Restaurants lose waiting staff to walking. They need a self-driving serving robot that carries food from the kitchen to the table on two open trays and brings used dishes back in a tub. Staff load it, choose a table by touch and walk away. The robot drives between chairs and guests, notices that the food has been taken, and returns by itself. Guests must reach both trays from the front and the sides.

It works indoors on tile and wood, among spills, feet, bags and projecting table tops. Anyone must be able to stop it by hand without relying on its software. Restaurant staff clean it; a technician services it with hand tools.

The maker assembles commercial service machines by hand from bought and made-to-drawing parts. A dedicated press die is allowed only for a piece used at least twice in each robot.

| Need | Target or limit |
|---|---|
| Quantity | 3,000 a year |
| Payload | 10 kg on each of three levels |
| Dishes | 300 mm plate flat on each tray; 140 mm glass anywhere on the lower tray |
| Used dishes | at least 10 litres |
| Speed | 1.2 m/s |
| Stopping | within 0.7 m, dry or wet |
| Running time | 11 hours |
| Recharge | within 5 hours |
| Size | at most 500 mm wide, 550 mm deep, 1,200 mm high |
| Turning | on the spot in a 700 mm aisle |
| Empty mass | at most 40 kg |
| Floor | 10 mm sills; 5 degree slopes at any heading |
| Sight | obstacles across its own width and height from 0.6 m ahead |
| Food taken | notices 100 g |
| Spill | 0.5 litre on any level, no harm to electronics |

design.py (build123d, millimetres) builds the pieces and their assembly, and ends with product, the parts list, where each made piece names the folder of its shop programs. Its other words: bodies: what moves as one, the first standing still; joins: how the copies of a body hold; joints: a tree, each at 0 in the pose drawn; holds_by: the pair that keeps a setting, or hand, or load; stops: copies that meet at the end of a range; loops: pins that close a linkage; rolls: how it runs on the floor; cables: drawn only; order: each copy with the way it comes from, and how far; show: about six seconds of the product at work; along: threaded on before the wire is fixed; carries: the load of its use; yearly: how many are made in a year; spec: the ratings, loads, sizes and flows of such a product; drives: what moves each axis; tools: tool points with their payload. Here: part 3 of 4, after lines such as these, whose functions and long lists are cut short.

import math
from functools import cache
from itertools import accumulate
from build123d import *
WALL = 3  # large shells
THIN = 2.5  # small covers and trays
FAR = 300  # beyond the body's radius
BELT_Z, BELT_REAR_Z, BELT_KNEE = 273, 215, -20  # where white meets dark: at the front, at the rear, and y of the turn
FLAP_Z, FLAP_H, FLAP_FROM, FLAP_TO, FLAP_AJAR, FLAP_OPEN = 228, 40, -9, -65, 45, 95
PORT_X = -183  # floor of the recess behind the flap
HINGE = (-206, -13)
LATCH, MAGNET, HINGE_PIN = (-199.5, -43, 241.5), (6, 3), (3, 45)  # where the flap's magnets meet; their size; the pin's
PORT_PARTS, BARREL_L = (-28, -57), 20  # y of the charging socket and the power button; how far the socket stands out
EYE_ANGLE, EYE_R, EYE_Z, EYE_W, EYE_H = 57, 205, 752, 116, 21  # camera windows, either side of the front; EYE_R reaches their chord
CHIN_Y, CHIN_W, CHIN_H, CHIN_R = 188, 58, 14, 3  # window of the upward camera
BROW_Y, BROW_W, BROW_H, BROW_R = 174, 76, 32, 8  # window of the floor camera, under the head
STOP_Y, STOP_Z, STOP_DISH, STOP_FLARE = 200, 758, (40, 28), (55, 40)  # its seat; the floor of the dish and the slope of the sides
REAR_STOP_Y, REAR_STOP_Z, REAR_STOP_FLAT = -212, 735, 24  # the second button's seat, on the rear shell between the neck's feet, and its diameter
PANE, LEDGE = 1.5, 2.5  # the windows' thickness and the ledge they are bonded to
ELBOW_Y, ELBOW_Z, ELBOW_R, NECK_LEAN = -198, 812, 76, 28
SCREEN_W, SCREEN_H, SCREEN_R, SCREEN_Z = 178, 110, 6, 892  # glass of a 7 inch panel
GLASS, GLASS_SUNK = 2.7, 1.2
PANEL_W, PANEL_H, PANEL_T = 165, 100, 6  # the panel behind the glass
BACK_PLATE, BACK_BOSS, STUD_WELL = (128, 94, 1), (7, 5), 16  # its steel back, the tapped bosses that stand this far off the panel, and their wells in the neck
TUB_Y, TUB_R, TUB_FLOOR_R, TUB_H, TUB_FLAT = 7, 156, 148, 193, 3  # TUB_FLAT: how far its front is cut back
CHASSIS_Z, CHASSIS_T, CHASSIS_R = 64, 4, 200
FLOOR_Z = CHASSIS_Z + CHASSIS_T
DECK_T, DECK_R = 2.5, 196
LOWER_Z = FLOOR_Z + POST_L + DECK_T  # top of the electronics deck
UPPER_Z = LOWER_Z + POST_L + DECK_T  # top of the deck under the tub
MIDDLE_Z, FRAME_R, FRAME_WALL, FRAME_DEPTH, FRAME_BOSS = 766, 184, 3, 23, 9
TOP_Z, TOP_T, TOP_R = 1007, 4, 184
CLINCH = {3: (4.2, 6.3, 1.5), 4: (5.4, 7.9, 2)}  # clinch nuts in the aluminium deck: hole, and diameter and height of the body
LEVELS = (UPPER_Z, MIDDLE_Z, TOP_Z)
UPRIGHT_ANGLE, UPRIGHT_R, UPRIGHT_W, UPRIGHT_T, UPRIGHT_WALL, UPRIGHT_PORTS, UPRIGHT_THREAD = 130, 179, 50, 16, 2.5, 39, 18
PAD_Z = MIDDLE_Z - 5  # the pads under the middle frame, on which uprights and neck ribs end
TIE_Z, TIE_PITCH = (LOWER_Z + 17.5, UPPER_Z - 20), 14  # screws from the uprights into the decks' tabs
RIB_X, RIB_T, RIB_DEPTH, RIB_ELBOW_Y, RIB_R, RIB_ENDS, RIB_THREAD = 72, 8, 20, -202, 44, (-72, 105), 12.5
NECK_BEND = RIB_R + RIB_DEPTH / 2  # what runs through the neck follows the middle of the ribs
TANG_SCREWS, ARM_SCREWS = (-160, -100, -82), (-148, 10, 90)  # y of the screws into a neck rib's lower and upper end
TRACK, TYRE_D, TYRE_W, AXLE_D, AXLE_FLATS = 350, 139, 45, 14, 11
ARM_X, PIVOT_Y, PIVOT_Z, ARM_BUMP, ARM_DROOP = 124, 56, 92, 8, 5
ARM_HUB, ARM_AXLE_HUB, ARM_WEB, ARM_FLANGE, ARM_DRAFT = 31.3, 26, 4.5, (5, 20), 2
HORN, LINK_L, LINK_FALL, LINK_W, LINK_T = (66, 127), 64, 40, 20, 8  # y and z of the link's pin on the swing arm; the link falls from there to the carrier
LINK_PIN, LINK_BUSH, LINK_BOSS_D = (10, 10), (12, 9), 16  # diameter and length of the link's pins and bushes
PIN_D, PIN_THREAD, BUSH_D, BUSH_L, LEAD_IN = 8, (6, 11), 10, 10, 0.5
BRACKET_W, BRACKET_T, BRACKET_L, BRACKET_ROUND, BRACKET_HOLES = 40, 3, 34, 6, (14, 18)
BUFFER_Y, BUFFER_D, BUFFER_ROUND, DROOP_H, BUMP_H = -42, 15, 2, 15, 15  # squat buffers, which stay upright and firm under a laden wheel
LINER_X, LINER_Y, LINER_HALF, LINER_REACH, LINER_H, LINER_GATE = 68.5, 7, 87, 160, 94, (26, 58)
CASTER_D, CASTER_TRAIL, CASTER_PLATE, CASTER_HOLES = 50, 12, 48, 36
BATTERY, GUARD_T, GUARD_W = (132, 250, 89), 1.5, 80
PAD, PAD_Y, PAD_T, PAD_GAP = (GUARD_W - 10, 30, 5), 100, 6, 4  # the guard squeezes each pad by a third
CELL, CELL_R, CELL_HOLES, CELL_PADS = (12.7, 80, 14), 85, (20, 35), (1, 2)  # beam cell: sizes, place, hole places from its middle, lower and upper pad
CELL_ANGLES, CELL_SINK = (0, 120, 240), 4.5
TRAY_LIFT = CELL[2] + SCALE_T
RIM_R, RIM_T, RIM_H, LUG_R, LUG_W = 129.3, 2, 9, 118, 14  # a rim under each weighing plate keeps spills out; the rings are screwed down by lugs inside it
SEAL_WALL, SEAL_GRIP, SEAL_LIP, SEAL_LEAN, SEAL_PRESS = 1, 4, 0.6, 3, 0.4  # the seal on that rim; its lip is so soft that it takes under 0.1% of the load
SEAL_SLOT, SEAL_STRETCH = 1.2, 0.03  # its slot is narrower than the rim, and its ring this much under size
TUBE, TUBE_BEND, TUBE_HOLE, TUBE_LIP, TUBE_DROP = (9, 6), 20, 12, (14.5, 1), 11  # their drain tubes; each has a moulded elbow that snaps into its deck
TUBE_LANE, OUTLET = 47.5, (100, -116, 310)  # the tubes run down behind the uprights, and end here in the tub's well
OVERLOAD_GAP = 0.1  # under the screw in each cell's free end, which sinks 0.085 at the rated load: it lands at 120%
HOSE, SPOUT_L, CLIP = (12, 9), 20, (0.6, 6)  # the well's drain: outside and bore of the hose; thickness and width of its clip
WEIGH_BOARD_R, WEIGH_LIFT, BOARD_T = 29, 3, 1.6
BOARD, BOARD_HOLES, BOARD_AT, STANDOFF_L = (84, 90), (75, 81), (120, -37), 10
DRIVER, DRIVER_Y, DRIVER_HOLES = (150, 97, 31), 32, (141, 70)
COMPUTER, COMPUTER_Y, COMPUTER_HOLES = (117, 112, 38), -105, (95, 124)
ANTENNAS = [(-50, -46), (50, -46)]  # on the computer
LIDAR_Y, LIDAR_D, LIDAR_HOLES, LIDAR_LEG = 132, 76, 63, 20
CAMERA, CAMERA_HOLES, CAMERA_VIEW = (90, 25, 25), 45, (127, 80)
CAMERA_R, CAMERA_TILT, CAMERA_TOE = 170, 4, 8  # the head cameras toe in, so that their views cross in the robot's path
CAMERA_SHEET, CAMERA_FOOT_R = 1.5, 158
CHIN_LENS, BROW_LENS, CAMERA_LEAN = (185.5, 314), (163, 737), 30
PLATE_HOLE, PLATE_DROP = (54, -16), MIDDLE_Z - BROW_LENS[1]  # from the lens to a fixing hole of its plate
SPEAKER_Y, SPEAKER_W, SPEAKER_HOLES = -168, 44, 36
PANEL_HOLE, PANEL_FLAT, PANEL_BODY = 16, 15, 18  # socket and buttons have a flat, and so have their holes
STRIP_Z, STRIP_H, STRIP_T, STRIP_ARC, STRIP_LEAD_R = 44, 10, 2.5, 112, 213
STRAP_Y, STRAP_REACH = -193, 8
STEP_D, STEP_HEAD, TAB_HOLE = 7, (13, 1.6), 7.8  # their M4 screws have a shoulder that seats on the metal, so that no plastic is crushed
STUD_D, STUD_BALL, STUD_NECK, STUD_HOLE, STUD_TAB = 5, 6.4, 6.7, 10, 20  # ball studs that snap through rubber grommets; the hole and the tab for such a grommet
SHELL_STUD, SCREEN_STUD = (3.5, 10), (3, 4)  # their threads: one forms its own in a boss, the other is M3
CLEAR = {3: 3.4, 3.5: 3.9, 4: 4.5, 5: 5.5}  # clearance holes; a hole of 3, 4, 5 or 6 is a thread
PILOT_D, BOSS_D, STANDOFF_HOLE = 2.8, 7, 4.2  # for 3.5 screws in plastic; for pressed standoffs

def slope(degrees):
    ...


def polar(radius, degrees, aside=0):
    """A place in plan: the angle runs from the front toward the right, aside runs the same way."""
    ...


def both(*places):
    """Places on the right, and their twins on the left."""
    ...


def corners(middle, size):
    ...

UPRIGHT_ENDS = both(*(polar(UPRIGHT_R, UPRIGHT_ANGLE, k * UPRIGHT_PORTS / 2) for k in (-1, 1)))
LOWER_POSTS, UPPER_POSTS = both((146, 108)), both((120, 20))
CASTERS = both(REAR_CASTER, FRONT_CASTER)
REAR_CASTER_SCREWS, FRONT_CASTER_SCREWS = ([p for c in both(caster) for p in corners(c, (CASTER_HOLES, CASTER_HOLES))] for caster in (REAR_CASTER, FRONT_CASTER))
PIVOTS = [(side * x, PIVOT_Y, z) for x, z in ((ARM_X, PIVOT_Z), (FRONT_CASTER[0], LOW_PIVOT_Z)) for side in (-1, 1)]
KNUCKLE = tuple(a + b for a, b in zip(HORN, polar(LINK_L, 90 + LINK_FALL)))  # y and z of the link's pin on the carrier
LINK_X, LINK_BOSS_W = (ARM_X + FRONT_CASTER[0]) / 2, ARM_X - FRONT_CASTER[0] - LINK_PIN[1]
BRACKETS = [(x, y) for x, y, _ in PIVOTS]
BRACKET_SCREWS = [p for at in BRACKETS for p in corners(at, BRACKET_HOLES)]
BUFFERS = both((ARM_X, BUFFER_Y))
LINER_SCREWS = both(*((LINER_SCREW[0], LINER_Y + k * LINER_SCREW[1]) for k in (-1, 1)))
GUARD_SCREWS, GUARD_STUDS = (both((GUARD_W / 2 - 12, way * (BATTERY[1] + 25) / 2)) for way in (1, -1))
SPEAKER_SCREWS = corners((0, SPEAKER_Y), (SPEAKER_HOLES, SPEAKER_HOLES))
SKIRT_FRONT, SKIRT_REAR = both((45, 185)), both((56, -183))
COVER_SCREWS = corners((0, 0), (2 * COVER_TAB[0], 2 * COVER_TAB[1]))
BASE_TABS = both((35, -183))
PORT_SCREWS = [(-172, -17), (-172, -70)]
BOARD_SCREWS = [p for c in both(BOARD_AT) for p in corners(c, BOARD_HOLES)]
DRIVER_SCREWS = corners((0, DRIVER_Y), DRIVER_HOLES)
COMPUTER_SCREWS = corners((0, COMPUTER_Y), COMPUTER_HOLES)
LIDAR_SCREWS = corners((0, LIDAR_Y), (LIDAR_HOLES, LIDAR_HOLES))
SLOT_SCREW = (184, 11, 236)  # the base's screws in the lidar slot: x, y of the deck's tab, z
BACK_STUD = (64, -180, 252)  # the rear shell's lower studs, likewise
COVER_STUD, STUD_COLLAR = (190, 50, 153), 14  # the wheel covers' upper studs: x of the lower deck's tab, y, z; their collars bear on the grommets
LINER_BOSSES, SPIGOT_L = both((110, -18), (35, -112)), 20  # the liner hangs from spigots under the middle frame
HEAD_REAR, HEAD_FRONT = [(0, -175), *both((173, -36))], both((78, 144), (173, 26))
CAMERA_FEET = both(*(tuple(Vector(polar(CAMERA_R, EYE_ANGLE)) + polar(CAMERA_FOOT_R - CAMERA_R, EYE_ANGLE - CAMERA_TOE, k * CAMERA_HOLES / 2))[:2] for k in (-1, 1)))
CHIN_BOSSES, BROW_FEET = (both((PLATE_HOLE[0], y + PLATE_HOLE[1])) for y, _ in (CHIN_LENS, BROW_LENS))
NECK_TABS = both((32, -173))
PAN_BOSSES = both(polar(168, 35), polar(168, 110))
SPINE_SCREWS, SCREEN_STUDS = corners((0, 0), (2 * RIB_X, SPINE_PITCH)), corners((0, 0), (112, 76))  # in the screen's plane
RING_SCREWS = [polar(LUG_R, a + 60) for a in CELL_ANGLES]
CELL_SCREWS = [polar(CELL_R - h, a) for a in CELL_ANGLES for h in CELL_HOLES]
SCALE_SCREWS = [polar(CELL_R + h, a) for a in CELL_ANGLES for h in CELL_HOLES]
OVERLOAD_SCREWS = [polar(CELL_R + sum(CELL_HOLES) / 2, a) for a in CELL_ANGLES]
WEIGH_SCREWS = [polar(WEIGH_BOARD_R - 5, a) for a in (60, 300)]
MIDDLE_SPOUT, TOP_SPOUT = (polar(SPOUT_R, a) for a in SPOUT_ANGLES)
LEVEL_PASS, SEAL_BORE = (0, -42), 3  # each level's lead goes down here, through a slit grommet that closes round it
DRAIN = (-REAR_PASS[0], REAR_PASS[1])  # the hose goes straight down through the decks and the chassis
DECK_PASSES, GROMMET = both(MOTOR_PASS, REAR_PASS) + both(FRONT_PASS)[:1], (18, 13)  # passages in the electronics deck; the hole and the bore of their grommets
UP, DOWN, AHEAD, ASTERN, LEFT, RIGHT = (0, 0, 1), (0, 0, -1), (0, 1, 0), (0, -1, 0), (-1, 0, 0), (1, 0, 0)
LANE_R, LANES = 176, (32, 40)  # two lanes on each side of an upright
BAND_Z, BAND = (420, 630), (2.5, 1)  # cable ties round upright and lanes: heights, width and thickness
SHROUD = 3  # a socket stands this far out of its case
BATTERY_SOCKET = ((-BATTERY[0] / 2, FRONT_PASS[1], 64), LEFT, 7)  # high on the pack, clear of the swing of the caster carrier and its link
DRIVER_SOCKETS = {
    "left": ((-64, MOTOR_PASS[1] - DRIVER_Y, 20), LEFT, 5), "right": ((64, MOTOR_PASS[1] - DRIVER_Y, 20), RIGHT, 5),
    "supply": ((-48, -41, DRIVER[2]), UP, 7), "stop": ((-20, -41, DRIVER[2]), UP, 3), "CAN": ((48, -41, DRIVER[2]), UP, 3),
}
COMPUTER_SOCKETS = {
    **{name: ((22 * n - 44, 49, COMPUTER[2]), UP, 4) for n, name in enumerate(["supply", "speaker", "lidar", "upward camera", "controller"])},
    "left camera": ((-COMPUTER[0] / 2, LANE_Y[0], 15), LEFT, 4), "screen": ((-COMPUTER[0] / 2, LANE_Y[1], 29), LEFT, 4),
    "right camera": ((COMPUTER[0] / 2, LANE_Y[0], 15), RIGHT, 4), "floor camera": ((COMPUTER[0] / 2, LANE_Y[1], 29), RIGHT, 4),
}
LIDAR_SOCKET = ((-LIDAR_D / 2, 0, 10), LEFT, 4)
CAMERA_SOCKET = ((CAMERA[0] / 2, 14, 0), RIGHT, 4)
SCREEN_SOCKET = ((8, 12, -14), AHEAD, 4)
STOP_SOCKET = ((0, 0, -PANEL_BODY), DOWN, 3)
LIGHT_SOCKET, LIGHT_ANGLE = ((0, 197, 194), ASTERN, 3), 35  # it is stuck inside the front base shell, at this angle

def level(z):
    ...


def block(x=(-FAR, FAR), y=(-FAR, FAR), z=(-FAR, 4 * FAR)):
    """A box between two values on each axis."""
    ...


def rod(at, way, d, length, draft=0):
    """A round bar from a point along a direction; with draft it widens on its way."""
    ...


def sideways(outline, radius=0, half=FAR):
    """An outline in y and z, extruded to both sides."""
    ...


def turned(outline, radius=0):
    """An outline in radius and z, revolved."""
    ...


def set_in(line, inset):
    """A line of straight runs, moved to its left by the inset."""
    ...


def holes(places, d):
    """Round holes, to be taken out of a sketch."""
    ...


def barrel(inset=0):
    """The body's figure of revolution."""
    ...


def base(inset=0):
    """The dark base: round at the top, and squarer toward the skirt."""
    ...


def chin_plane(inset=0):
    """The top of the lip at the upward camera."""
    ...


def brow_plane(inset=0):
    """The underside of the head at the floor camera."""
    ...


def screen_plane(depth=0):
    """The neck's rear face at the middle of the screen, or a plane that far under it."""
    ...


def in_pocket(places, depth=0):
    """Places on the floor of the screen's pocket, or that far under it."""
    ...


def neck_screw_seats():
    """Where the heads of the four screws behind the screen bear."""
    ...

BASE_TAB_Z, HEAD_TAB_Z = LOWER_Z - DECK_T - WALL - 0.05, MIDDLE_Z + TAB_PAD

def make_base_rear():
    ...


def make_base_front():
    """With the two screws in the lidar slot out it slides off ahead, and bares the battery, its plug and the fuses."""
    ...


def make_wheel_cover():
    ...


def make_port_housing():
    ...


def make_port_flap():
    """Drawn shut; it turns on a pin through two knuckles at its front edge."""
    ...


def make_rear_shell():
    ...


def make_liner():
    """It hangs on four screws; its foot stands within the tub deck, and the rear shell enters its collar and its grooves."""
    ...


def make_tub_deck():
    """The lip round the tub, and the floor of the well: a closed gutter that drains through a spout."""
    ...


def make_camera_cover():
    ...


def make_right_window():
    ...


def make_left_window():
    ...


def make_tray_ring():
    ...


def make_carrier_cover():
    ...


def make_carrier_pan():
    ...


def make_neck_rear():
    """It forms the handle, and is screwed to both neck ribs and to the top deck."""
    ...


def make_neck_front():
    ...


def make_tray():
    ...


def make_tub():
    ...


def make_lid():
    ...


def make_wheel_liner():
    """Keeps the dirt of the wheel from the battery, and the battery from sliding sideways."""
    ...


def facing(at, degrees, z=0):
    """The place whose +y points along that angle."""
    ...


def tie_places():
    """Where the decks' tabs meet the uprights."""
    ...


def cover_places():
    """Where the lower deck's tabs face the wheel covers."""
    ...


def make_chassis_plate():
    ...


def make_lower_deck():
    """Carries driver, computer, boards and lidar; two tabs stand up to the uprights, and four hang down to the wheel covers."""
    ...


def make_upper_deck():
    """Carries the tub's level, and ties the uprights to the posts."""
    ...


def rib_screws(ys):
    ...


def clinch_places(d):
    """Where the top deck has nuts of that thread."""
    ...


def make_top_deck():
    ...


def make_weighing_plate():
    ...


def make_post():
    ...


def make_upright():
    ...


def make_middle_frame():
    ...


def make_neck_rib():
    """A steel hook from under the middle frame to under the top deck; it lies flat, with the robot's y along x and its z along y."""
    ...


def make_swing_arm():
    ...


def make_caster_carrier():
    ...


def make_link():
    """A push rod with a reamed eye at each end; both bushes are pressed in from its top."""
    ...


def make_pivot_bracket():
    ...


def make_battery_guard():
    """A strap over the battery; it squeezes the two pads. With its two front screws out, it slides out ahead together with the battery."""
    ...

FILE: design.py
@cache
def make_battery_pad():
    """Drawn free, so that it reaches into the guard."""
    with BuildPart() as pad:
        with BuildSketch():
            RectangleRounded(*PAD)
        extrude(amount=PAD_T)
    return pad.part


def camera_seat():
    """The middle of a head camera's back, tilted down, for a camera that faces the front."""
    return Pos(0, CAMERA_R, EYE_Z) * Rot(-CAMERA_TILT, 0, 0)


@cache
def make_camera_bracket():
    """It lies on the middle frame and hangs a camera over its edge; z = 0 is the frame's top."""
    t, drop = CAMERA_SHEET, EYE_Z - MIDDLE_Z

    def leg(back, z):
        return CAMERA_R - back / math.cos(math.radians(CAMERA_TILT)) + (z - drop) * slope(CAMERA_TILT), z

    tip = Vector(leg(0, drop - 8))
    under = tip + Vector(-t, 0).rotate(Axis.Z, -CAMERA_TILT)
    outline = [(CAMERA_FOOT_R - 6, 0), (CAMERA_FOOT_R - 6, t), leg(0, t), tuple(tip)[:2], tuple(under)[:2], leg(t, 0)]
    with BuildPart() as bracket:
        add(sideways(outline, [0, 0, 2 * t, 0, 0, t], CAMERA_HOLES / 2 + 8))
        for x in (-CAMERA_HOLES / 2, CAMERA_HOLES / 2):
            add(rod((x, CAMERA_FOOT_R, 0), (0, 0, 1), CLEAR[4], t), mode=Mode.SUBTRACT)
            add(rod((x, 1, 0), (0, -1, 0), CLEAR[3], t + 2).moved(Pos(0, 0, -MIDDLE_Z) * camera_seat()), mode=Mode.SUBTRACT)
    return bracket.part


def leaning_seat():
    """The middle of the back of a camera whose lens is at the origin, and which leans forward from +z."""
    return Rot(90 - CAMERA_LEAN, 0, 0) * Pos(0, -CAMERA[1], 0)


@cache
def make_camera_plate():
    """Holds the upward camera or the floor camera on a tongue between two arms; the lens lies over its origin."""
    t, (x, y), half = CAMERA_SHEET, PLATE_HOLE, CAMERA_HOLES / 2 + 7
    seat = Pos(0, 0, PLATE_DROP + t) * leaning_seat()
    knee, tip = seat.position.Y + (seat.position.Z - t) / slope(CAMERA_LEAN), (seat * Pos(0, 0, 7)).position
    face = [(knee + 4, t), (knee, t), (tip.Y, tip.Z)]
    side = [(half + 2, knee + 3), (half + 2, knee - 3), (x - 6, y - 6), (x + 6, y - 6), (x + 6, knee + 3), (x - 12, knee + 12)]
    with BuildPart() as plate:
        with BuildSketch():
            with BuildLine():
                FilletPolyline(*side, *((-u, v) for u, v in side[::-1]), radius=1, close=True)
            make_face()
            add(holes(both(PLATE_HOLE), CLEAR[4]), mode=Mode.SUBTRACT)
        extrude(amount=t)
        add(sideways(face + set_in(face, t)[::-1], [0, t, 0, 0, 2 * t, 0], half))
        add([rod((k * CAMERA_HOLES / 2, 1, 0), ASTERN, CLEAR[3], t + 2).moved(seat) for k in (-1, 1)], mode=Mode.SUBTRACT)
    return plate.part


@cache
def make_lip_window():
    with BuildPart() as pane:
        with BuildSketch():
            RectangleRounded(CHIN_W, CHIN_H, CHIN_R)
        extrude(amount=PANE)
    return pane.part


@cache
def make_floor_window():
    with BuildPart() as pane:
        with BuildSketch():
            RectangleRounded(BROW_W, BROW_H, BROW_R)
        extrude(amount=PANE)
    return pane.part


@cache
def make_main_board():
    """The bare power board, and the bare controller board."""
    with BuildPart() as board:
        with BuildSketch():
            RectangleRounded(*BOARD, 3)
            add(holes(corners((0, 0), BOARD_HOLES), 3.2), mode=Mode.SUBTRACT)
        extrude(amount=BOARD_T)
    return board.part


make_power_board = make_controller_board = make_main_board


@cache
def make_weighing_board():
    with BuildPart() as board:
        with BuildSketch():
            Circle(WEIGH_BOARD_R)
            add(holes(WEIGH_SCREWS, 3.2), mode=Mode.SUBTRACT)
        extrude(amount=BOARD_T)
    return board.part


# ================================================================ bought parts, to their catalogue sizes
HEADS = {  # head's diameter and height, and its socket
    "ISO7380": {3: (5.7, 1.65, 2), 4: (7.6, 2.2, 2.5), 5: (9.5, 2.75, 3)},
    "ISO4762": {4: (7, 4, 3), 5: (8.5, 5, 4)},
    "TAPPING": {3.5: (6.6, 2.9, 2.5)},
}
SHOULDERS = {"TAB": WALL, "POCKET": THIN, "GUARD": GUARD_T + 0.1}  # wafer-head shoulder screws, by what they hold: the height of the shoulder


@cache
def make_screw(standard, d, length):
    with BuildPart() as screw:
        if standard in SHOULDERS:
            (across_head, top), socket, step = STEP_HEAD, 2.5, SHOULDERS[standard]
            add(turned([(0, -length), (0.38 * d, -length), (d / 2, 0.12 * d - length), (d / 2, -step), (STEP_D / 2 - 0.3, -step), (STEP_D / 2, 0.3 - step), (STEP_D / 2, 0),
                        (across_head / 2, 0), (across_head / 2, top / 2), (across_head / 2 - top, top), (0, top)]))
        elif standard == "ISO10642":
            add(turned([(0, -length), (d / 2, -length), (d / 2, -0.62 * d), (1.12 * d, 0), (0, 0)]))
            top, socket = 0, 2
        elif standard == "ISO4026":
            add(rod((0, 0, 0), (0, 0, -1), d, length))
            top, socket = 0, 2
        else:
            across_head, top, socket = HEADS[standard][d]
            tip, crown = (0.35, 0.8 * d) if standard == "TAPPING" else (0.38 * d, 0.12 * d), 0.3 if standard == "ISO4762" else 0.75 * top
            add(turned([(0, -length), (tip[0], -length), (d / 2, tip[1] - length), (d / 2, 0), (across_head / 2, 0), (across_head / 2, top - crown), (across_head / 2 - crown, top), (0, top)]))
        with BuildSketch(level(top)):
            RegularPolygon(socket / 2, 6, major_radius=False)
        extrude(amount=-1.2, mode=Mode.SUBTRACT)
    return screw.part


@cache
def make_nut(d, flats, height):
    with BuildPart() as nut:
        with BuildSketch():
            RegularPolygon(flats / 2, 6, major_radius=False)
            Circle(d / 2, mode=Mode.SUBTRACT)
        extrude(amount=height)
    return nut.part


@cache
def make_sleeve(outside, bore, length):
    """Standoffs, spacers and washers; with no bore, pins and magnets."""
    return turned([(bore / 2, 0), (outside / 2, 0), (outside / 2, length), (bore / 2, length)])


@cache
def make_clinch_nut(d):
    hole, body, height = CLINCH[d]
    return turned([(d / 2, -0.9), (hole / 2, -0.9), (hole / 2, 0), (body / 2, 0), (body / 2, height), (d / 2, height)])


@cache
def make_ball_stud(d, length, collar=0):
    """Its neck, or a collar of this length, seats on z = 0, and its ball has a hexagon socket."""
    neck, ball, top = STUD_D / 2, STUD_BALL / 2, collar + STUD_NECK + 4.5
    seat = [(BOSS_D / 2, 0), (BOSS_D / 2, collar)] if collar else []
    with BuildPart() as stud:
        with BuildSketch(Plane.XZ):
            with BuildLine():
                head = ThreePointArc((neck, collar + STUD_NECK), (ball, collar + STUD_NECK + 2), (neck - 0.5, top))
                Polyline(head @ 1, (0, top), (0, -length), (0.3 * d, -length), (d / 2, 0.2 * d - length), (d / 2, 0), *seat, (neck, collar), head @ 0)
            make_face()
        revolve(axis=Axis.Z)
        with BuildSketch(level(top)):
            RegularPolygon(1.25, 6, major_radius=False)
        extrude(amount=-2.5, mode=Mode.SUBTRACT)
    return stud.part


AXLE_NUT, WASHER_T = 17, 1.6  # heights of ISO 10511 M14 and ISO 7089 M6
AXLE_SEAT = TRACK / 2 - ARM_X - ARM_AXLE_HUB / 2  # from the tyre's middle to the collar on the motor's shaft
AXLE_END = AXLE_SEAT + ARM_AXLE_HUB + AXLE_NUT + 3


@cache
def make_motor_stator():
    """The fixed part of a 5.5 inch hub motor: hollow shaft with two flats, and the wound stator; the shaft points to -z."""
    with BuildPart() as stator:
        add(turned([(3.5, -AXLE_END), (AXLE_D / 2, -AXLE_END), (AXLE_D / 2, -AXLE_SEAT), (10, -AXLE_SEAT), (10, -24), (7.5, -24), (7.5, -9), (20, -9), (20, -2), (30, -2), (30, -13), (48, -13),
                    (48, 13), (30, 13), (30, 2), (20, 2), (20, 9), (7.5, 9), (7.5, 19), (0, 19), (0, 0), (3.5, 0)]))
        with BuildSketch(level(-AXLE_END)):
            with GridLocations(1, AXLE_FLATS + 4, 1, 2):
                Rectangle(2 * AXLE_D, 4)
        extrude(amount=AXLE_END - AXLE_SEAT, mode=Mode.SUBTRACT)
    return stator.part


@cache
def make_motor_rotor():
    """Its turning part: the magnet ring and two side plates that hold its 6002 bearings."""
    half = TYRE_W / 2
    return turned([(7.55, -half), (20, -half), (24, 3 - half), (55, 3 - half), (55, half - 3), (24, half - 3), (20, half), (0, half), (0, 19.1), (7.55, 19.1), (7.55, 10), (18, 10), (20, 15), (48.6, 15),
                   (48.6, -15), (20, -15), (18, -10), (7.55, -10)])


@cache
def make_tyre():
    return turned([(55, -TYRE_W / 2), (TYRE_D / 2, -TYRE_W / 2), (TYRE_D / 2, TYRE_W / 2), (55, TYRE_W / 2)], [0, 9, 9, 0])


@cache
def make_caster_plate():
    """Caster parts stand on the floor, about their swivel."""
    with BuildPart() as plate:
        with BuildSketch(level(CHASSIS_Z)):
            RectangleRounded(CASTER_PLATE, CASTER_PLATE, 5)
            add(holes(corners((0, 0), (CASTER_HOLES, CASTER_HOLES)), CLEAR[4]), mode=Mode.SUBTRACT)
        extrude(amount=-2.5)
        add(turned([(0, 52), (7, 52), (7, 53.4), (4, 53.4), (4, 57.1), (17, 57.1), (18, 58), (18, 62), (0, 62)]))
    return plate.part


@cache
def make_caster_fork():
    with BuildPart() as part:
        add(turned([(4.05, 53.5), (17, 53.5), (17, 57), (4.05, 57)]))
        cheek = sideways([(11, 55), (-11, 55), (-CASTER_TRAIL - 8, 30), (-CASTER_TRAIL - 8, 18), (-CASTER_TRAIL + 8, 18)], [0, 0, 8, 6, 6], 1)
        add([cheek.moved(Pos(x, 0, 0)) for x in (-11.5, 11.5)])
        add(rod((-13, -CASTER_TRAIL, CASTER_D / 2), RIGHT, 6, 26))
    return part.part


@cache
def make_caster_wheel():
    return turned([(3.05, -10.3), (8, -10.3), (9, -9), (CASTER_D / 2, -9), (CASTER_D / 2, 9), (9, 9), (8, 10.3), (3.05, 10.3)], [0, 0, 0, 5, 5, 0, 0, 0])


@cache
def make_bush(outside, length):
    """Its wall and its flange are 1 thick; the flange bears on z = 0."""
    r, bore, rim = outside / 2, outside / 2 - 1, 0.75 * outside
    return turned([(bore + 0.02, 1 - LEAD_IN), (bore + LEAD_IN, 1), (rim - LEAD_IN, 1), (rim, 1 - LEAD_IN), (rim, 0),
                   (r + 0.02, 0), (r + 0.02, 1.5 - length), (r - 0.3, 1 - length), (bore + 0.02, 1 - length)])


@cache
def make_pivot_screw(d, length):
    head, shank, thread, tip = d / 2 + 2.5, d / 2 - 0.015, PIN_THREAD[0] / 2, -length - PIN_THREAD[1]
    with BuildPart() as screw:
        add(turned([(0, 5.5), (head, 5.5), (head, 0), (shank, 0), (shank, 0.3 - length), (d / 2 - 0.3, -length), (thread, -length),
                    (thread, tip + LEAD_IN), (thread - LEAD_IN, tip), (0, tip)]))
        with BuildSketch(level(5.5)):
            RegularPolygon(2, 6, major_radius=False)
        extrude(amount=-3.3, mode=Mode.SUBTRACT)
    return screw.part


@cache
def make_buffer(height):
    """A rubber buffer with an M4 stud."""
    return turned([(0, -6), (2, -6), (2, 0), (BUFFER_D / 2, 0), (BUFFER_D / 2, height), (0, height)], [0, 0, 0, 0, BUFFER_ROUND, 0])


@cache
def make_grommet(groove, hole_d, bore_d):
    """It snaps in from above, over its tapered lower lip."""
    hole, bore = hole_d / 2, bore_d / 2
    return turned([(bore, -2), (hole - 0.5, -2), (hole + 0.9, 0), (hole, 0), (hole, groove), (hole + 2, groove), (hole + 2, groove + 2), (bore, groove + 2)], [0.5, 0, 0, 0, 0, 0, 1, 1])

@cache
def make_rim_seal():
    """A channel that grips a splash rim, with a lip that leans out against the weighing plate; drawn stretched on, with z = 0 on the rim's top."""
    inner, outer = RIM_R - SEAL_SLOT / 2, RIM_R + SEAL_SLOT / 2
    root, tip = inner - SEAL_WALL, CELL[2] - RIM_H + SEAL_PRESS
    channel = [(root, SEAL_WALL), (root, -SEAL_GRIP), (inner, -SEAL_GRIP), (inner, 0), (outer, 0), (outer, -SEAL_GRIP), (outer + SEAL_WALL, -SEAL_GRIP), (outer + SEAL_WALL, SEAL_WALL)]
    return turned([*channel, (root + SEAL_LIP, SEAL_WALL), (root + SEAL_LIP + SEAL_LEAN, tip), (root + SEAL_LEAN, tip)])


def beside_rib(x, z):
    """A place in the neck, level with the middle of the ribs' leaning part."""
    return x, RIB_ELBOW_Y - NECK_BEND / math.cos(math.radians(NECK_LEAN)) + (z - PAD_Z - RIB_R) * slope(NECK_LEAN), z


def drain_tube(mouth, deck_t, side, route, radii):
    """Drawn as laid: from its elbow in a deck by these corners to a pillar, down it, and through the liner; it falls all the way to its level end."""
    (x, y), start = polar(LANE_R, side * UPRIGHT_ANGLE, side * TUBE_LANE), Vector(mouth) - (0, 0, TUBE_DROP)
    lip, neck, floor, end = TUBE_LIP[0] / 2, TUBE_HOLE / 2, -TUBE_DROP - TUBE[1] / 2 - 0.5, (side * OUTLET[0], *OUTLET[1:])
    with BuildLine() as way:
        FilletPolyline(start, *route, (x, y, BAND_Z[1] + 50), (x, y, BAND_Z[0] - 15), (end[0], y, end[2]), end, radius=[*radii, NECK_BEND, NECK_BEND, TUBE_BEND])
    with BuildPart() as tube:
        with Locations(mouth):
            add(turned([(0, TUBE_LIP[1]), (lip - 0.5, TUBE_LIP[1]), (lip, 0), (neck, 0), (neck, -deck_t), (lip, -deck_t), (neck, -deck_t - 2), (neck, floor - 2), (0, floor - 2)]))
        for d, mode in zip(TUBE, (Mode.ADD, Mode.SUBTRACT)):
            with BuildSketch(Plane(start, z_dir=Vector(route[0]) - start)):
                Circle(d / 2)
            sweep(path=way.wire(), mode=mode)
        add(rod(Vector(mouth) + (0, 0, floor), UP, HOSE[1] - 0.3, 2 * TUBE_DROP), mode=Mode.SUBTRACT)
    return tube.part


@cache
def make_middle_drain_tube():
    return drain_tube((*MIDDLE_SPOUT, MIDDLE_Z), FRAME_WALL, -1, [(-32, -176, 748), (-72, -174, 720)], [TUBE_BEND, TUBE_BEND])


@cache
def make_top_drain_tube():
    x, low = TOP_SPOUT[0], PAD_Z - RIB_DEPTH / 2
    return drain_tube((*TOP_SPOUT, TOP_Z), TOP_T, 1, [beside_rib(x, TOP_Z - 20), beside_rib(x, low + 14), (x, -178, low - 2)], [TUBE_BEND, NECK_BEND, TUBE_BEND])


def with_sockets(case, *sockets):
    """A case with shrouded sockets; a cut corner keys each plug."""
    with BuildPart() as part:
        add(case)
        for at, way, d in sockets:
            plane = Plane(at, x_dir=AHEAD if way in (LEFT, RIGHT) else RIGHT, z_dir=way)
            with BuildSketch(plane.offset(-1)):
                RectangleRounded(d + 8, d + 3, 1)
            extrude(amount=SHROUD + 1)
            with BuildSketch(plane.offset(0.1)) as mouth:
                Rectangle(d + 6, d + 1)
                chamfer(mouth.vertices()[0], 1.5)
            extrude(amount=SHROUD, mode=Mode.SUBTRACT)
    return part.part


@cache
def make_battery():
    with BuildPart() as pack:
        with BuildSketch():
            RectangleRounded(*BATTERY[:2], 8)
        extrude(amount=BATTERY[2])
        fillet(pack.edges().group_by(Axis.Z)[-1], 3)
    return with_sockets(pack.part, BATTERY_SOCKET)


def cased(size, foot, fixings, fins):
    """A case on a screwed foot plate, with cooling fins on top."""
    with BuildPart() as case:
        with BuildSketch():
            RectangleRounded(*foot, 3)
            add(holes(corners((0, 0), fixings), CLEAR[4]), mode=Mode.SUBTRACT)
        extrude(amount=2)
        with BuildSketch():
            RectangleRounded(*size[:2], 4)
        extrude(amount=size[2])
        with BuildSketch(level(size[2])):
            with GridLocations(8, 1, fins, 1):
                Rectangle(4, size[1] - 30)
        extrude(amount=-5, mode=Mode.SUBTRACT)
    return case.part


@cache
def make_driver():
    return with_sockets(cased((DRIVER[0] - 22, *DRIVER[1:]), DRIVER[:2], DRIVER_HOLES, 13), *DRIVER_SOCKETS.values())


@cache
def make_computer():
    with BuildPart() as computer:
        add(cased(COMPUTER, (COMPUTER_HOLES[0] + 12, COMPUTER_HOLES[1] + 10), COMPUTER_HOLES, 11))
        add([rod((x, y, COMPUTER[2]), (0, 0, -1), 6, 6) for x, y in ANTENNAS], mode=Mode.SUBTRACT)
    return with_sockets(computer.part, *COMPUTER_SOCKETS.values())


@cache
def make_antenna():
    return turned([(0, -5), (3, -5), (3, 0), (4.5, 0), (4.5, 10), (3.2, 45), (0, 45)], [0, 0, 0, 0, 0, 2.5, 0])


@cache
def make_lidar():
    with BuildPart() as lidar:
        with BuildSketch():
            RectangleRounded(LIDAR_HOLES + 9, LIDAR_HOLES + 9, 4)
            add(holes(corners((0, 0), (LIDAR_HOLES, LIDAR_HOLES)), CLEAR[3]), mode=Mode.SUBTRACT)
        extrude(amount=4)
        r = LIDAR_D / 2
        add(turned([(0, 0), (r, 0), (r, 29), (r - 4, 30), (r - 5, 46), (r - 3, 47), (r - 3, 51), (0, 51)], [0, 0, 1, 0, 0, 0, 2, 0]))
    return with_sockets(lidar.part, LIDAR_SOCKET)


@cache
def make_camera():
    """Its back lies on y = 0, and it looks along +y."""
    with BuildPart() as camera:
        with BuildSketch(Plane.XZ):
            SlotOverall(CAMERA[0], CAMERA[2])
        extrude(amount=-CAMERA[1])
        add([rod((k * CAMERA_HOLES / 2, 0, 0), (0, 1, 0), 3, 6) for k in (-1, 1)], mode=Mode.SUBTRACT)
        add([rod((x, CAMERA[1], 0), (0, -1, 0), d, 0.6) for x, d in ((-20, 8), (-2, 6), (20, 8))], mode=Mode.SUBTRACT)
    return with_sockets(camera.part, CAMERA_SOCKET)


@cache
def make_screen():
    """An open-frame monitor; the back of its glass lies on z = 0, and its threads end behind the panel."""
    with BuildPart() as screen:
        with BuildSketch():
            RectangleRounded(SCREEN_W, SCREEN_H, SCREEN_R)
        extrude(amount=GLASS)
        chamfer(screen.edges().group_by(Axis.Z)[-1], 0.6)
        with BuildSketch():
            RectangleRounded(PANEL_W, PANEL_H, 2)
        extrude(amount=-PANEL_T)
        with BuildSketch(level(-PANEL_T)):
            RectangleRounded(*BACK_PLATE[:2], 3)
        extrude(amount=-BACK_PLATE[2])
        add([rod((*p, -PANEL_T), DOWN, *BACK_BOSS) for p in SCREEN_STUDS])
        with BuildSketch():
            Rectangle(36, 24)
        extrude(amount=-PANEL_T - 12)
        with BuildSketch(level(GLASS)):
            Rectangle(154, 86)  # the lit area of a 7 inch panel
        extrude(amount=-0.2, mode=Mode.SUBTRACT)
        add([rod((*p, -PANEL_T), DOWN, SCREEN_STUD[0], BACK_BOSS[1]) for p in SCREEN_STUDS], mode=Mode.SUBTRACT)
    return with_sockets(screen.part, SCREEN_SOCKET)


@cache
def make_cell():
    """A beam along y: its -y end stands on a pad, and its +y end carries one, with a thread right through for the overload screw."""
    (w, length, h), low, high = CELL, CELL_PADS[0], CELL[2] - CELL_PADS[1]
    with BuildPart() as cell:
        near = CELL_HOLES[0] - 6
        outline = [(-length / 2, 0), (-near, 0), (-near, low), (length / 2, low), (length / 2, h), (near, h), (near, high), (-length / 2, high)]
        add(sideways(outline, half=w / 2))
        add([rod((-w, y, (low + high) / 2), (1, 0, 0), 8.5, 2 * w) for y in (-3.5, 3.5)], mode=Mode.SUBTRACT)
        with Locations([(0, -y, high) for y in CELL_HOLES]):
            CounterBoreHole(CLEAR[4] / 2, 4, CELL_SINK)
        add([rod((0, y, h), (0, 0, -1), 3, 9) for y in CELL_HOLES], mode=Mode.SUBTRACT)
        add(rod((0, sum(CELL_HOLES) / 2, h), DOWN, 4, h), mode=Mode.SUBTRACT)
    return cell.part


@cache
def make_speaker():
    with BuildPart() as speaker:
        with BuildSketch():
            RectangleRounded(SPEAKER_W, SPEAKER_W, 4)
            add(holes(corners((0, 0), (SPEAKER_HOLES, SPEAKER_HOLES)), CLEAR[3]), mode=Mode.SUBTRACT)
        extrude(amount=2)
        add(turned([(0, 0), (20, 0), (20, 4), (13, 11), (13, 20), (0, 20)]))
        add(turned([(0, 0), (17, 0), (5, 6), (0, 4)]), mode=Mode.SUBTRACT)
    return speaker.part


@cache
def make_light_strip():
    """Drawn as stuck inside the skirt, about the front."""
    with BuildPart() as strip:
        with BuildSketch(level(STRIP_Z)):
            Polygon((0, 0), polar(2 * FAR, STRIP_ARC / 2), polar(2 * FAR, -STRIP_ARC / 2), align=None)
        extrude(amount=STRIP_H)
        add(base(WALL + 0.05), mode=Mode.INTERSECT)
        add(base(WALL + STRIP_T), mode=Mode.SUBTRACT)
    return strip.part


@cache
def make_light_socket():
    """It ends the front strip's pigtail; drawn as stuck to the shell, about the front."""
    _, y, z = LIGHT_SOCKET[0]
    with BuildPart() as case:
        add(block((-8, 8), (y, FAR), (z - 5, z + 5)))
        add(barrel(WALL + 0.02), mode=Mode.INTERSECT)
    return with_sockets(case.part, LIGHT_SOCKET)


@cache
def make_static_strap():
    """Conductive rubber; it hangs from the chassis plate and brushes the floor."""
    drop, t = -CHASSIS_Z, 2
    with BuildPart() as strap:
        add(sideways([(7, 0), (-STRAP_REACH, 0), (-STRAP_REACH, drop), (t - STRAP_REACH, drop), (t - STRAP_REACH, -t), (7, -t)], [0, 4, 0, 0, 2, 0], 5))
        add(rod((0, 0, 0), (0, 0, -1), CLEAR[4], t), mode=Mode.SUBTRACT)
    return strap.part


@cache
def make_cable_tie():
    """Drawn tight round an upright, the leads on each side of it and the drain tube; its head is at -x."""
    (width, t), x, y, r = BAND, LANES[1] + 2.4, LANE_R - UPRIGHT_R, TUBE[0] / 2 + 0.4
    round_tube = [(TUBE_LANE + u, y + v) for u, v in (polar(r, a) for a in range(180, -1, -45))]
    half, deep = UPRIGHT_W / 2, UPRIGHT_T / 2
    with BuildPart() as tie:
        with BuildSketch():
            inside = Polygon((half, -deep), *round_tube, (half, deep), (-half, deep), (-x, y + 2.4), (-x, y - 2.4), (-half, -deep), align=None)
            offset(amount=t)
            add(inside, mode=Mode.SUBTRACT)
        extrude(amount=width / 2, both=True)
        with Locations((-x - t / 2, y, 0)):
            Box(4, 4, width + 2, align=(Align.MAX, Align.CENTER, Align.CENTER))
    return tie.part


def panel_part(front):
    """A part for a 16 mm panel hole: its collar bears on z = 0, its threaded body has a flat and points to -z."""
    with BuildPart() as part:
        add(turned([(0, -PANEL_BODY), (PANEL_HOLE / 2, -PANEL_BODY), (PANEL_HOLE / 2, 0), *front]))
        add(block(x=(PANEL_FLAT - PANEL_HOLE / 2, FAR), z=(-FAR, 0)), mode=Mode.SUBTRACT)
    return part.part


@cache
def make_stop_button():
    return with_sockets(panel_part([(11, 0), (11, 4), (7, 5), (7, 10), (15, 12), (15, 17), (11, 20), (0, 20.5)]), STOP_SOCKET)


@cache
def make_power_button():
    return panel_part([(9, 0), (8.5, 1.8), (6.3, 1.8), (6.3, 1), (6, 1), (6, 2), (0, 2)])


@cache
def make_charging_socket():
    """Its live contacts lie sunk in their insulator; its barrel reaches the mouth of the recess, so that the plug's ring is turned outside."""
    with BuildPart() as socket:
        add(panel_part([(10, 0), (10, 2), (7.5, 2), (7.5, BARREL_L), (6.5, BARREL_L), (6.5, BARREL_L - 11), (5.5, BARREL_L - 11), (5.5, BARREL_L - 1), (0, BARREL_L - 1)]))
        add([rod((*polar(3, a), BARREL_L - 1), DOWN, 2.2, 10) for a in (0, 120, 240)], mode=Mode.SUBTRACT)
    return socket.part


# ================================================================ where everything stands
SIDES = (-1, 1)
AXLE_Z = TYRE_D / 2
BOARD_Z = LOWER_Z - DECK_T + STANDOFF_L
LIDAR_Z = LOWER_Z - DECK_T + LIDAR_LEG
FLAP_POSE = Pos(*HINGE) * Rot(0, 0, -FLAP_AJAR) * Pos(-HINGE[0], -HINGE[1])
LENSES = [Pos(0, *CHIN_LENS), Pos(0, *BROW_LENS) * Rot(0, 180, 0)]
EYES = [facing(polar(CAMERA_R, side * EYE_ANGLE), side * (EYE_ANGLE - CAMERA_TOE)) * Pos(0, -CAMERA_R) for side in SIDES]
CAMERAS = [EYES[0] * camera_seat() * Rot(0, 180, 0), EYES[1] * camera_seat(), LENSES[0] * leaning_seat(), LENSES[1] * leaning_seat() * Rot(0, 180, 0)]
SCREEN_POSE = screen_plane(GLASS_SUNK - 0.1).location
MOTORS = [Pos(side * TRACK / 2, 0, AXLE_Z) * Rot(0, side * 90, 0) * Rot(0, 0, 90) for side in SIDES]
PIVOT_AXES = [Plane(at, z_dir=(at[0], 0, 0)).location for at in PIVOTS]  # their z points outward
PIVOT_ENDS = [place * Rot(180, 0, 0) * Pos(0, 0, BRACKET_W / 2) for place in PIVOT_AXES]
LINKS = [Plane.YZ.offset(side * LINK_X - LINK_BUSH[1] / 2).location * Pos(*HORN) * Rot(0, 0, -LINK_FALL) for side in SIDES]
LINK_SCREWS = [Plane((side * (LINK_X + way * LINK_PIN[1] / 2), *at), z_dir=(side * way, 0, 0)).location for side in SIDES for at, way in ((HORN, -1), (KNUCKLE, 1))]
PORTS = [Pos(PORT_X, y, FLAP_Z) * Rot(0, -90, 0) for y in PORT_PARTS]
STOP_POSE = Pos(0, STOP_Y, STOP_Z) * Rot(-90, 0, 0)
REAR_STOP_POSE = Pos(0, REAR_STOP_Y, REAR_STOP_Z) * Rot(90, 0, 0)
LIGHT_POSE = Rot(0, 0, -LIGHT_ANGLE)
BACK_GROMMETS = [Pos(side * BACK_STUD[0], BACK_STUD[1] + DECK_T, BACK_STUD[2]) * Rot(90, 0, 0) for side in SIDES]
COVER_GROMMETS = [place * Pos(0, -DECK_T, COVER_STUD[2]) * Rot(-90, 0, 0) for place in cover_places()]
BACK_STUDS, COVER_STUDS = ([place * Pos(0, 0, collar + STUD_NECK - 2) * Rot(180, 0, 0) for place in grommets] for grommets, collar in ((BACK_GROMMETS, 0), (COVER_GROMMETS, STUD_COLLAR)))
HOSE_Z, HOSE_TOP = CHASSIS_Z - 4, BELT_Z - 3


def toward(at, way):
    """The place whose +z points that way: for a screw, toward its head."""
    return Plane(at, z_dir=way).location


def upon(places, *heights):
    return [Pos(x, y, z) for z in heights for x, y in places]


def under(places, *heights):
    return [place * Rot(180, 0, 0) for place in upon(places, *heights)]


def on_levels(places, rise):
    return upon(places, *(z + rise for z in LEVELS))


# name: standard, thread, length and the seats of the heads; every metric screw is bought with a locking patch, which is not drawn
SCREWS = {
    "Caster screw": ("ISO7380", 4, 8, under(REAR_CASTER_SCREWS, CHASSIS_Z - 2.5)),
    "Carrier screw": ("ISO7380", 4, 12, under(FRONT_CASTER_SCREWS, CHASSIS_Z - 2.5)),
    "Bracket screw": ("ISO7380", 4, 8, upon(BRACKET_SCREWS[:8], FLOOR_Z + BRACKET_T) + under(BRACKET_SCREWS[8:], CHASSIS_Z - BRACKET_T)),
    "Speaker screw": ("ISO7380", 3, 6, upon(SPEAKER_SCREWS, FLOOR_Z + 2)),
    "Strap screw": ("ISO7380", 4, 6, under([(0, STRAP_Y)], CHASSIS_Z - 2)),
    "Guard screw": ("ISO7380", 4, 6, upon(GUARD_SCREWS, FLOOR_Z + GUARD_T)),
    "Guard stud": ("GUARD", 4, 6, upon(GUARD_STUDS, FLOOR_Z + SHOULDERS["GUARD"])),
    "Wheel liner screw": ("ISO7380", 4, 6, upon(LINER_SCREWS, FLOOR_Z + 2)),
    "Chassis screw": ("ISO4762", 5, 16, under(LOWER_POSTS + UPRIGHT_ENDS, CHASSIS_Z)),
    "Post screw": ("ISO4762", 5, 12, under(UPPER_POSTS, LOWER_Z - DECK_T) + upon(LOWER_POSTS, LOWER_Z)),
    "Deck screw": ("ISO7380", 5, 12, upon(UPPER_POSTS, UPPER_Z)),
    "Tie screw": ("ISO7380", 4, 8, [p * Pos(k * TIE_PITCH / 2, UPRIGHT_WALL, z) * Rot(-90, 0, 0) for z in TIE_Z for p in tie_places() for k in SIDES]),
    "Case screw": ("ISO7380", 4, 6, upon(DRIVER_SCREWS + COMPUTER_SCREWS, LOWER_Z + 2)),
    "Board screw": ("ISO7380", 3, 6, upon(BOARD_SCREWS, BOARD_Z + BOARD_T)),
    "Lidar screw": ("ISO7380", 3, 10, upon(LIDAR_SCREWS, LIDAR_Z + 4)),
    "Port screw": ("TAB", 4, 7, upon(PORT_SCREWS, LOWER_Z + WALL)),
    "Rear base screw": ("TAB", 4, 7, under(BASE_TABS, LOWER_Z - DECK_T - WALL) + under(SKIRT_REAR, CHASSIS_Z - WALL)),
    "Skirt screw": ("TAB", 4, 7, under(SKIRT_FRONT, CHASSIS_Z - WALL)),
    "Front base screw": ("ISO7380", 4, 8, [toward((s * SLOT_SCREW[0], SLOT_SCREW[1] + WALL, SLOT_SCREW[2]), (0, 1, 0)) for s in SIDES]),
    "Wheel cover screw": ("TAB", 4, 7, under(COVER_SCREWS, CHASSIS_Z - WALL)),
    "Frame screw": ("ISO4762", 5, 16, upon(UPRIGHT_ENDS, MIDDLE_Z)),
    "Tang screw": ("ISO4762", 4, 16, upon(rib_screws(TANG_SCREWS), MIDDLE_Z)),
    "Top deck screw": ("ISO4762", 4, 12, upon(rib_screws(ARM_SCREWS), TOP_Z)),
    "Camera screw": ("ISO7380", 3, 6, [p * Pos(k * CAMERA_HOLES / 2, -CAMERA_SHEET, 0) * Rot(90, 0, 0) for p in CAMERAS for k in SIDES]),
    "Camera foot screw": ("ISO7380", 4, 8, upon(CAMERA_FEET + BROW_FEET, MIDDLE_Z + CAMERA_SHEET)),
    "Camera plate screw": ("TAPPING", 3.5, 32, under(CHIN_BOSSES, CHIN_LENS[1] - PLATE_DROP - CAMERA_SHEET)),
    "Liner screw": ("TAPPING", 3.5, 32, upon(LINER_BOSSES, MIDDLE_Z)),
    "Head screw": ("TAB", 4, 11, upon(HEAD_REAR + HEAD_FRONT, HEAD_TAB_Z + WALL)),
    "Spine screw": ("POCKET", 4, 8.5, in_pocket(SPINE_SCREWS)),
    "Shoulder screw": ("TAB", 4, 11, upon(NECK_TABS, TOP_Z + WALL)),
    "Neck screw": ("TAPPING", 3.5, 13, [toward(p, (0, -1, 0)) for p in neck_screw_seats()]),
    "Pan screw": ("TAPPING", 3.5, 13, upon(PAN_BOSSES, TOP_Z)),
    "Ring screw": ("ISO7380", 4, 10, upon(RING_SCREWS, UPPER_Z + WALL, MIDDLE_Z + THIN, TOP_Z + THIN)),
    "Overload screw": ("ISO4026", 4, 10, on_levels(OVERLOAD_SCREWS, OVERLOAD_GAP + 10)),  # run down from above onto a feeler gauge on the deck, once the cell is tight
    "Cell screw": ("ISO4762", 4, 14, on_levels(CELL_SCREWS, CELL[2] - CELL_PADS[1] - CELL_SINK)),
    "Weighing board screw": ("ISO7380", 3, 10, on_levels(WEIGH_SCREWS, WEIGH_LIFT + BOARD_T)),
    "Plate screw": ("ISO10642", 3, 10, on_levels(SCALE_SCREWS, TRAY_LIFT)),
}


def screws(name):
    *size, places = SCREWS[name]
    return [place * make_screw(*size) for place in places]


if __name__ == "__main__":
    assembly = Compound(children=[
        Pos(0, 0, CHASSIS_Z) * make_chassis_plate(),  # Chassis plate-1
        *[place * make_caster_plate() for place in upon(CASTERS, 0)],  # Caster plate
        *[place * make_caster_fork() for place in upon(CASTERS, 0)],  # Caster fork
        *[Pos(x, y - CASTER_TRAIL, CASTER_D / 2) * Rot(0, 90, 0) * make_caster_wheel() for x, y in CASTERS],  # Caster wheel
        *[place * make_pivot_bracket() for place in upon(BRACKETS[:2], FLOOR_Z) + under(BRACKETS[2:], CHASSIS_Z)],  # Pivot bracket
        *[Pos(*at) * make_swing_arm() for at in PIVOTS[:2]],  # Swing arm
        *[toward((x + k * ARM_HUB / 2, y, z), (k, 0, 0)) * make_bush(BUSH_D, BUSH_L) for x, y, z in PIVOTS for k in SIDES],  # Bush
        *[place * Pos(0, 0, BRACKET_W / 2) * make_pivot_screw(PIN_D, BRACKET_W) for place in PIVOT_AXES],  # Pivot screw
        *[place * make_sleeve(12, 6.4, WASHER_T) for place in PIVOT_ENDS],  # Pivot washer
        *[place * Pos(0, 0, WASHER_T) * make_nut(6, 10, 7) for place in PIVOT_ENDS],  # Pivot nut
        *[place * make_motor_stator() for place in MOTORS],  # Motor stator
        *[place * make_motor_rotor() for place in MOTORS],  # Motor rotor
        *[place * make_tyre() for place in MOTORS],  # Tyre
        *[place * Pos(0, 0, -AXLE_SEAT - ARM_AXLE_HUB) * Rot(180, 0, 0) * make_nut(AXLE_D, 21, AXLE_NUT) for place in MOTORS],  # Axle nut
        *[Pos(*at) * make_caster_carrier() for at in PIVOTS[2:]],  # Caster carrier
        *[place * make_link() for place in LINKS],  # Link
        *[place * Pos(x, 0, LINK_T) * make_bush(*LINK_BUSH) for place in LINKS for x in (0, LINK_L)],  # Link bush
        *[place * make_pivot_screw(*LINK_PIN) for place in LINK_SCREWS],  # Link screw
        *[place * make_buffer(DROOP_H) for place in upon(BUFFERS, FLOOR_Z)],  # Droop buffer
        *[place * make_buffer(BUMP_H) for place in under(BUFFERS, LOWER_Z - DECK_T)],  # Bump buffer
        *[Pos(0, LINER_Y, FLOOR_Z) * Rot(0, 0, turn) * make_wheel_liner() for turn in (180, 0)],  # Wheel liner
        Pos(0, 0, FLOOR_Z) * make_battery(),  # Battery-1
        *[Pos(0, side * PAD_Y, FLOOR_Z + BATTERY[2]) * make_battery_pad() for side in SIDES],  # Battery pad
        Pos(0, 0, FLOOR_Z) * make_battery_guard(),  # Battery guard-1
        Pos(0, SPEAKER_Y, FLOOR_Z) * make_speaker(),  # Speaker-1
        Pos(0, STRAP_Y, CHASSIS_Z) * make_static_strap(),  # Static strap-1
        *[place * make_post() for place in upon(LOWER_POSTS, FLOOR_Z) + upon(UPPER_POSTS, LOWER_Z)],  # Post
        *[place * Pos(0, UPRIGHT_T / 2, FLOOR_Z) * make_upright() for place in tie_places()],  # Upright
        *[place * Pos(0, UPRIGHT_T / 2, z) * Rot(0, turn, 0) * make_cable_tie() for place, turn in zip(tie_places(), (180, 0)) for z in BAND_Z],  # Cable tie
        Pos(0, 0, LOWER_Z - DECK_T) * make_lower_deck(),  # Lower deck-1
        *[place * make_grommet(DECK_T, *GROMMET) for place in upon(DECK_PASSES, LOWER_Z - DECK_T)],  # Grommet
        Pos(*LEVEL_PASS, UPPER_Z - DECK_T) * make_grommet(DECK_T, GROMMET[0], SEAL_BORE),  # Deck grommet-1
        Pos(*LEVEL_PASS, MIDDLE_Z - FRAME_WALL) * make_grommet(FRAME_WALL, GROMMET[0], SEAL_BORE),  # Frame grommet-1
        Pos(*LEVEL_PASS, TOP_Z - TOP_T) * make_grommet(TOP_T, GROMMET[0], SEAL_BORE),  # Top grommet-1
        *[place * make_grommet(THIN, STUD_HOLE, STUD_D) for place in BACK_GROMMETS + COVER_GROMMETS + in_pocket(SCREEN_STUDS, BACK_BOSS[1] + THIN)],  # Stud grommet
        *[place * make_ball_stud(*SHELL_STUD) for place in BACK_STUDS],  # Shell stud
        *[place * make_ball_stud(*SHELL_STUD, STUD_COLLAR) for place in COVER_STUDS],  # Cover stud
        *[SCREEN_POSE * Pos(*p, -PANEL_T - BACK_BOSS[1]) * Rot(180, 0, 0) * make_ball_stud(*SCREEN_STUD) for p in SCREEN_STUDS],  # Screen stud
        Pos(*DRAIN, HOSE_Z) * make_sleeve(*HOSE, HOSE_TOP - HOSE_Z),  # Drain hose-1
        Pos(*DRAIN, HOSE_TOP - 2 * CLIP[1]) * make_sleeve(HOSE[0] + 2 * CLIP[0] - 0.2, HOSE[0] - 0.2, CLIP[1]),  # Hose clip-1
        Pos() * make_middle_drain_tube(),  # Middle drain tube-1
        Pos() * make_top_drain_tube(),  # Top drain tube-1
        *[Pos(0, 0, z + RIM_H) * make_rim_seal() for z in LEVELS],  # Rim seal
        *[place * make_sleeve(STANDOFF_HOLE, 3, STANDOFF_L) for place in upon(BOARD_SCREWS, LOWER_Z - DECK_T)],  # Board standoff
        *[place * make_sleeve(STANDOFF_HOLE, 3, LIDAR_LEG) for place in upon(LIDAR_SCREWS, LOWER_Z - DECK_T)],  # Lidar standoff
        Pos(-BOARD_AT[0], BOARD_AT[1], BOARD_Z) * make_power_board(),  # Power board-1
        Pos(*BOARD_AT, BOARD_Z) * make_controller_board(),  # Controller board-1
        Pos(0, DRIVER_Y, LOWER_Z) * make_driver(),  # Motor driver-1
        Pos(0, COMPUTER_Y, LOWER_Z) * make_computer(),  # Computer-1
        *[Pos(x, y + COMPUTER_Y, LOWER_Z + COMPUTER[2]) * make_antenna() for x, y in ANTENNAS],  # Antenna
        Pos(0, LIDAR_Y, LIDAR_Z) * make_lidar(),  # Lidar-1
        Pos(0, 0, UPPER_Z - DECK_T) * make_upper_deck(),  # Upper deck-1
        Pos(0, 0, MIDDLE_Z) * make_middle_frame(),  # Middle frame-1
        *[Plane.YZ.offset(side * RIB_X - RIB_T / 2).location * make_neck_rib() for side in SIDES],  # Neck rib
        Pos(0, 0, TOP_Z - TOP_T) * make_top_deck(),  # Top deck-1
        *[place * make_clinch_nut(4) for place in under(clinch_places(4), TOP_Z - TOP_T)],  # Clinch nut
        *[place * make_clinch_nut(3) for place in under(clinch_places(3), TOP_Z - TOP_T)],  # Small clinch nut
        *[place * Pos(0, 0, MIDDLE_Z) * make_camera_bracket() for place in EYES],  # Camera bracket
        *[place * make_camera() for place in CAMERAS],  # Depth camera
        *[place * Pos(0, 0, -PLATE_DROP - CAMERA_SHEET) * make_camera_plate() for place in LENSES],  # Camera plate
        *[facing(polar(CELL_R, a), a, z) * make_cell() for z in LEVELS for a in CELL_ANGLES],  # Load cell
        *[place * make_sleeve(6, 3.2, WEIGH_LIFT) for place in on_levels(WEIGH_SCREWS, 0)],  # Spacer

        *[Pos(0, 0, z + WEIGH_LIFT) * make_weighing_board() for z in LEVELS],  # Weighing board
        *[Pos(0, 0, z + CELL[2]) * make_weighing_plate() for z in LEVELS],  # Weighing plate
        Pos() * make_base_rear(),  # Rear base shell-1
        Pos() * make_base_front(),  # Front base shell-1
        *[Rot(0, 0, turn) * make_light_strip() for turn in (180, 0)],  # Light strip
        LIGHT_POSE * make_light_socket(),  # Light socket-1
        *[Rot(0, 0, turn) * make_wheel_cover() for turn in (180, 0)],  # Wheel cover
        Pos() * make_port_housing(),  # Port housing-1
        FLAP_POSE * make_port_flap(),  # Port flap-1
        Pos(*HINGE, FLAP_Z - HINGE_PIN[1] / 2) * make_sleeve(HINGE_PIN[0], 0, HINGE_PIN[1]),  # Flap pin-1
        *[pose * toward(LATCH, (way, 0, 0)) * make_sleeve(MAGNET[0], 0, MAGNET[1]) for pose, way in ((Pos(), 1), (FLAP_POSE, -1))],  # Magnet
        PORTS[0] * make_charging_socket(),  # Charging socket-1
        PORTS[1] * make_power_button(),  # Power button-1
        *[place * make_stop_button() for place in (STOP_POSE, REAR_STOP_POSE)],  # Stop button
        *[place * Pos(0, 0, -wall - 3) * make_nut(PANEL_HOLE, 19, 3) for place, wall in zip([*PORTS, STOP_POSE, REAR_STOP_POSE], (THIN, THIN, WALL, WALL))],  # Panel nut
        Pos() * make_rear_shell(),  # Rear shell-1
        Pos() * make_liner(),  # Liner-1
        Pos() * make_tub_deck(),  # Tub deck-1
        chin_plane(PANE).location * make_lip_window(),  # Lip window-1
        Pos() * make_camera_cover(),  # Camera cover-1
        brow_plane().location * make_floor_window(),  # Floor window-1
        Pos() * make_left_window(),  # Left window-1
        Pos() * make_right_window(),  # Right window-1
        Pos() * make_tray_ring(),  # Tray ring-1
        Pos() * make_neck_rear(),  # Rear neck cover-1
        Pos() * make_neck_front(),  # Front neck cover-1
        SCREEN_POSE * make_screen(),  # Touchscreen-1
        Pos() * make_carrier_pan(),  # Carrier pan-1
        Pos() * make_carrier_cover(),  # Carrier cover-1
        *[Pos(0, 0, z + TRAY_LIFT) * make_tray() for z in LEVELS[1:]],  # Tray
        Pos(0, TUB_Y, UPPER_Z + TRAY_LIFT) * make_tub(),  # Tub-1
        Pos(0, TUB_Y, UPPER_Z + TRAY_LIFT + TUB_H) * make_lid(),  # Lid-1
        *screws("Caster screw"),  # Caster screw
        *screws("Carrier screw"),  # Carrier screw
        *screws("Bracket screw"),  # Bracket screw
        *screws("Speaker screw"),  # Speaker screw
        *screws("Strap screw"),  # Strap screw
        *screws("Guard screw"),  # Guard screw
        *screws("Guard stud"),  # Guard stud
        *screws("Wheel liner screw"),  # Wheel liner screw
        *screws("Chassis screw"),  # Chassis screw
        *screws("Post screw"),  # Post screw
        *screws("Deck screw"),  # Deck screw
        *screws("Tie screw"),  # Tie screw
        *screws("Case screw"),  # Case screw
        *screws("Board screw"),  # Board screw
        *screws("Lidar screw"),  # Lidar screw
        *screws("Port screw"),  # Port screw
        *screws("Rear base screw"),  # Rear base screw
        *screws("Skirt screw"),  # Skirt screw
        *screws("Front base screw"),  # Front base screw
        *screws("Wheel cover screw"),  # Wheel cover screw
        *screws("Frame screw"),  # Frame screw
        *screws("Tang screw"),  # Tang screw
        *screws("Top deck screw"),  # Top deck screw
        *screws("Camera screw"),  # Camera screw
        *screws("Camera foot screw"),  # Camera foot screw
        *screws("Camera plate screw"),  # Camera plate screw
        *screws("Liner screw"),  # Liner screw
        *screws("Head screw"),  # Head screw
        *screws("Spine screw"),  # Spine screw
        *screws("Shoulder screw"),  # Shoulder screw
        *screws("Neck screw"),  # Neck screw
        *screws("Pan screw"),  # Pan screw
        *screws("Ring screw"),  # Ring screw
        *screws("Overload screw"),  # Overload screw
        *screws("Cell screw"),  # Cell screw
        *screws("Weighing board screw"),  # Weighing board screw
        *screws("Plate screw"),  # Plate screw
    ])


# ================================================================ the harness
def cable(d, finish, *corners, first_on="frame"):
    """A lead in straight runs from corner to corner; it bends at 3.3 diameters, or at the radius that follows a corner's z."""
    points = [Vector(*tuple(corner)[:3]) for corner in corners]
    ways = [(b - a).normalized() for a, b in zip(points, points[1:])]
    through = [(points[0], ways[0])]
    for corner, point, before, after in zip(corners[1:], points[1:], ways, ways[1:]):
        radius, angle, hinge = (*corner, 3.3 * d)[3], before.get_angle(after), Axis((0, 0, 0), before.cross(after))
        start, inward = point - before * radius * slope(angle / 2), before.rotate(hinge, 90) * radius
        steps = math.ceil(angle / 62)
        through += [(start + inward - inward.rotate(hinge, angle * k / steps), before.rotate(hinge, angle * k / steps)) for k in range(steps + 1)]
    through.append((points[-1], ways[-1]))
    return {"d": d, "finish": f"{finish} rubber", "through": [["frame" if n else first_on, [round(v, 2) for v in at], [round(v, 3) for v in way]] for n, (at, way) in enumerate(through)]}


def out_of(place, socket, length):
    """The first two corners of a lead: in the socket, and straight out from it."""
    at, way, _ = socket
    return [(place * Pos(Vector(at) + Vector(way) * k)).position for k in (0.3, length)]
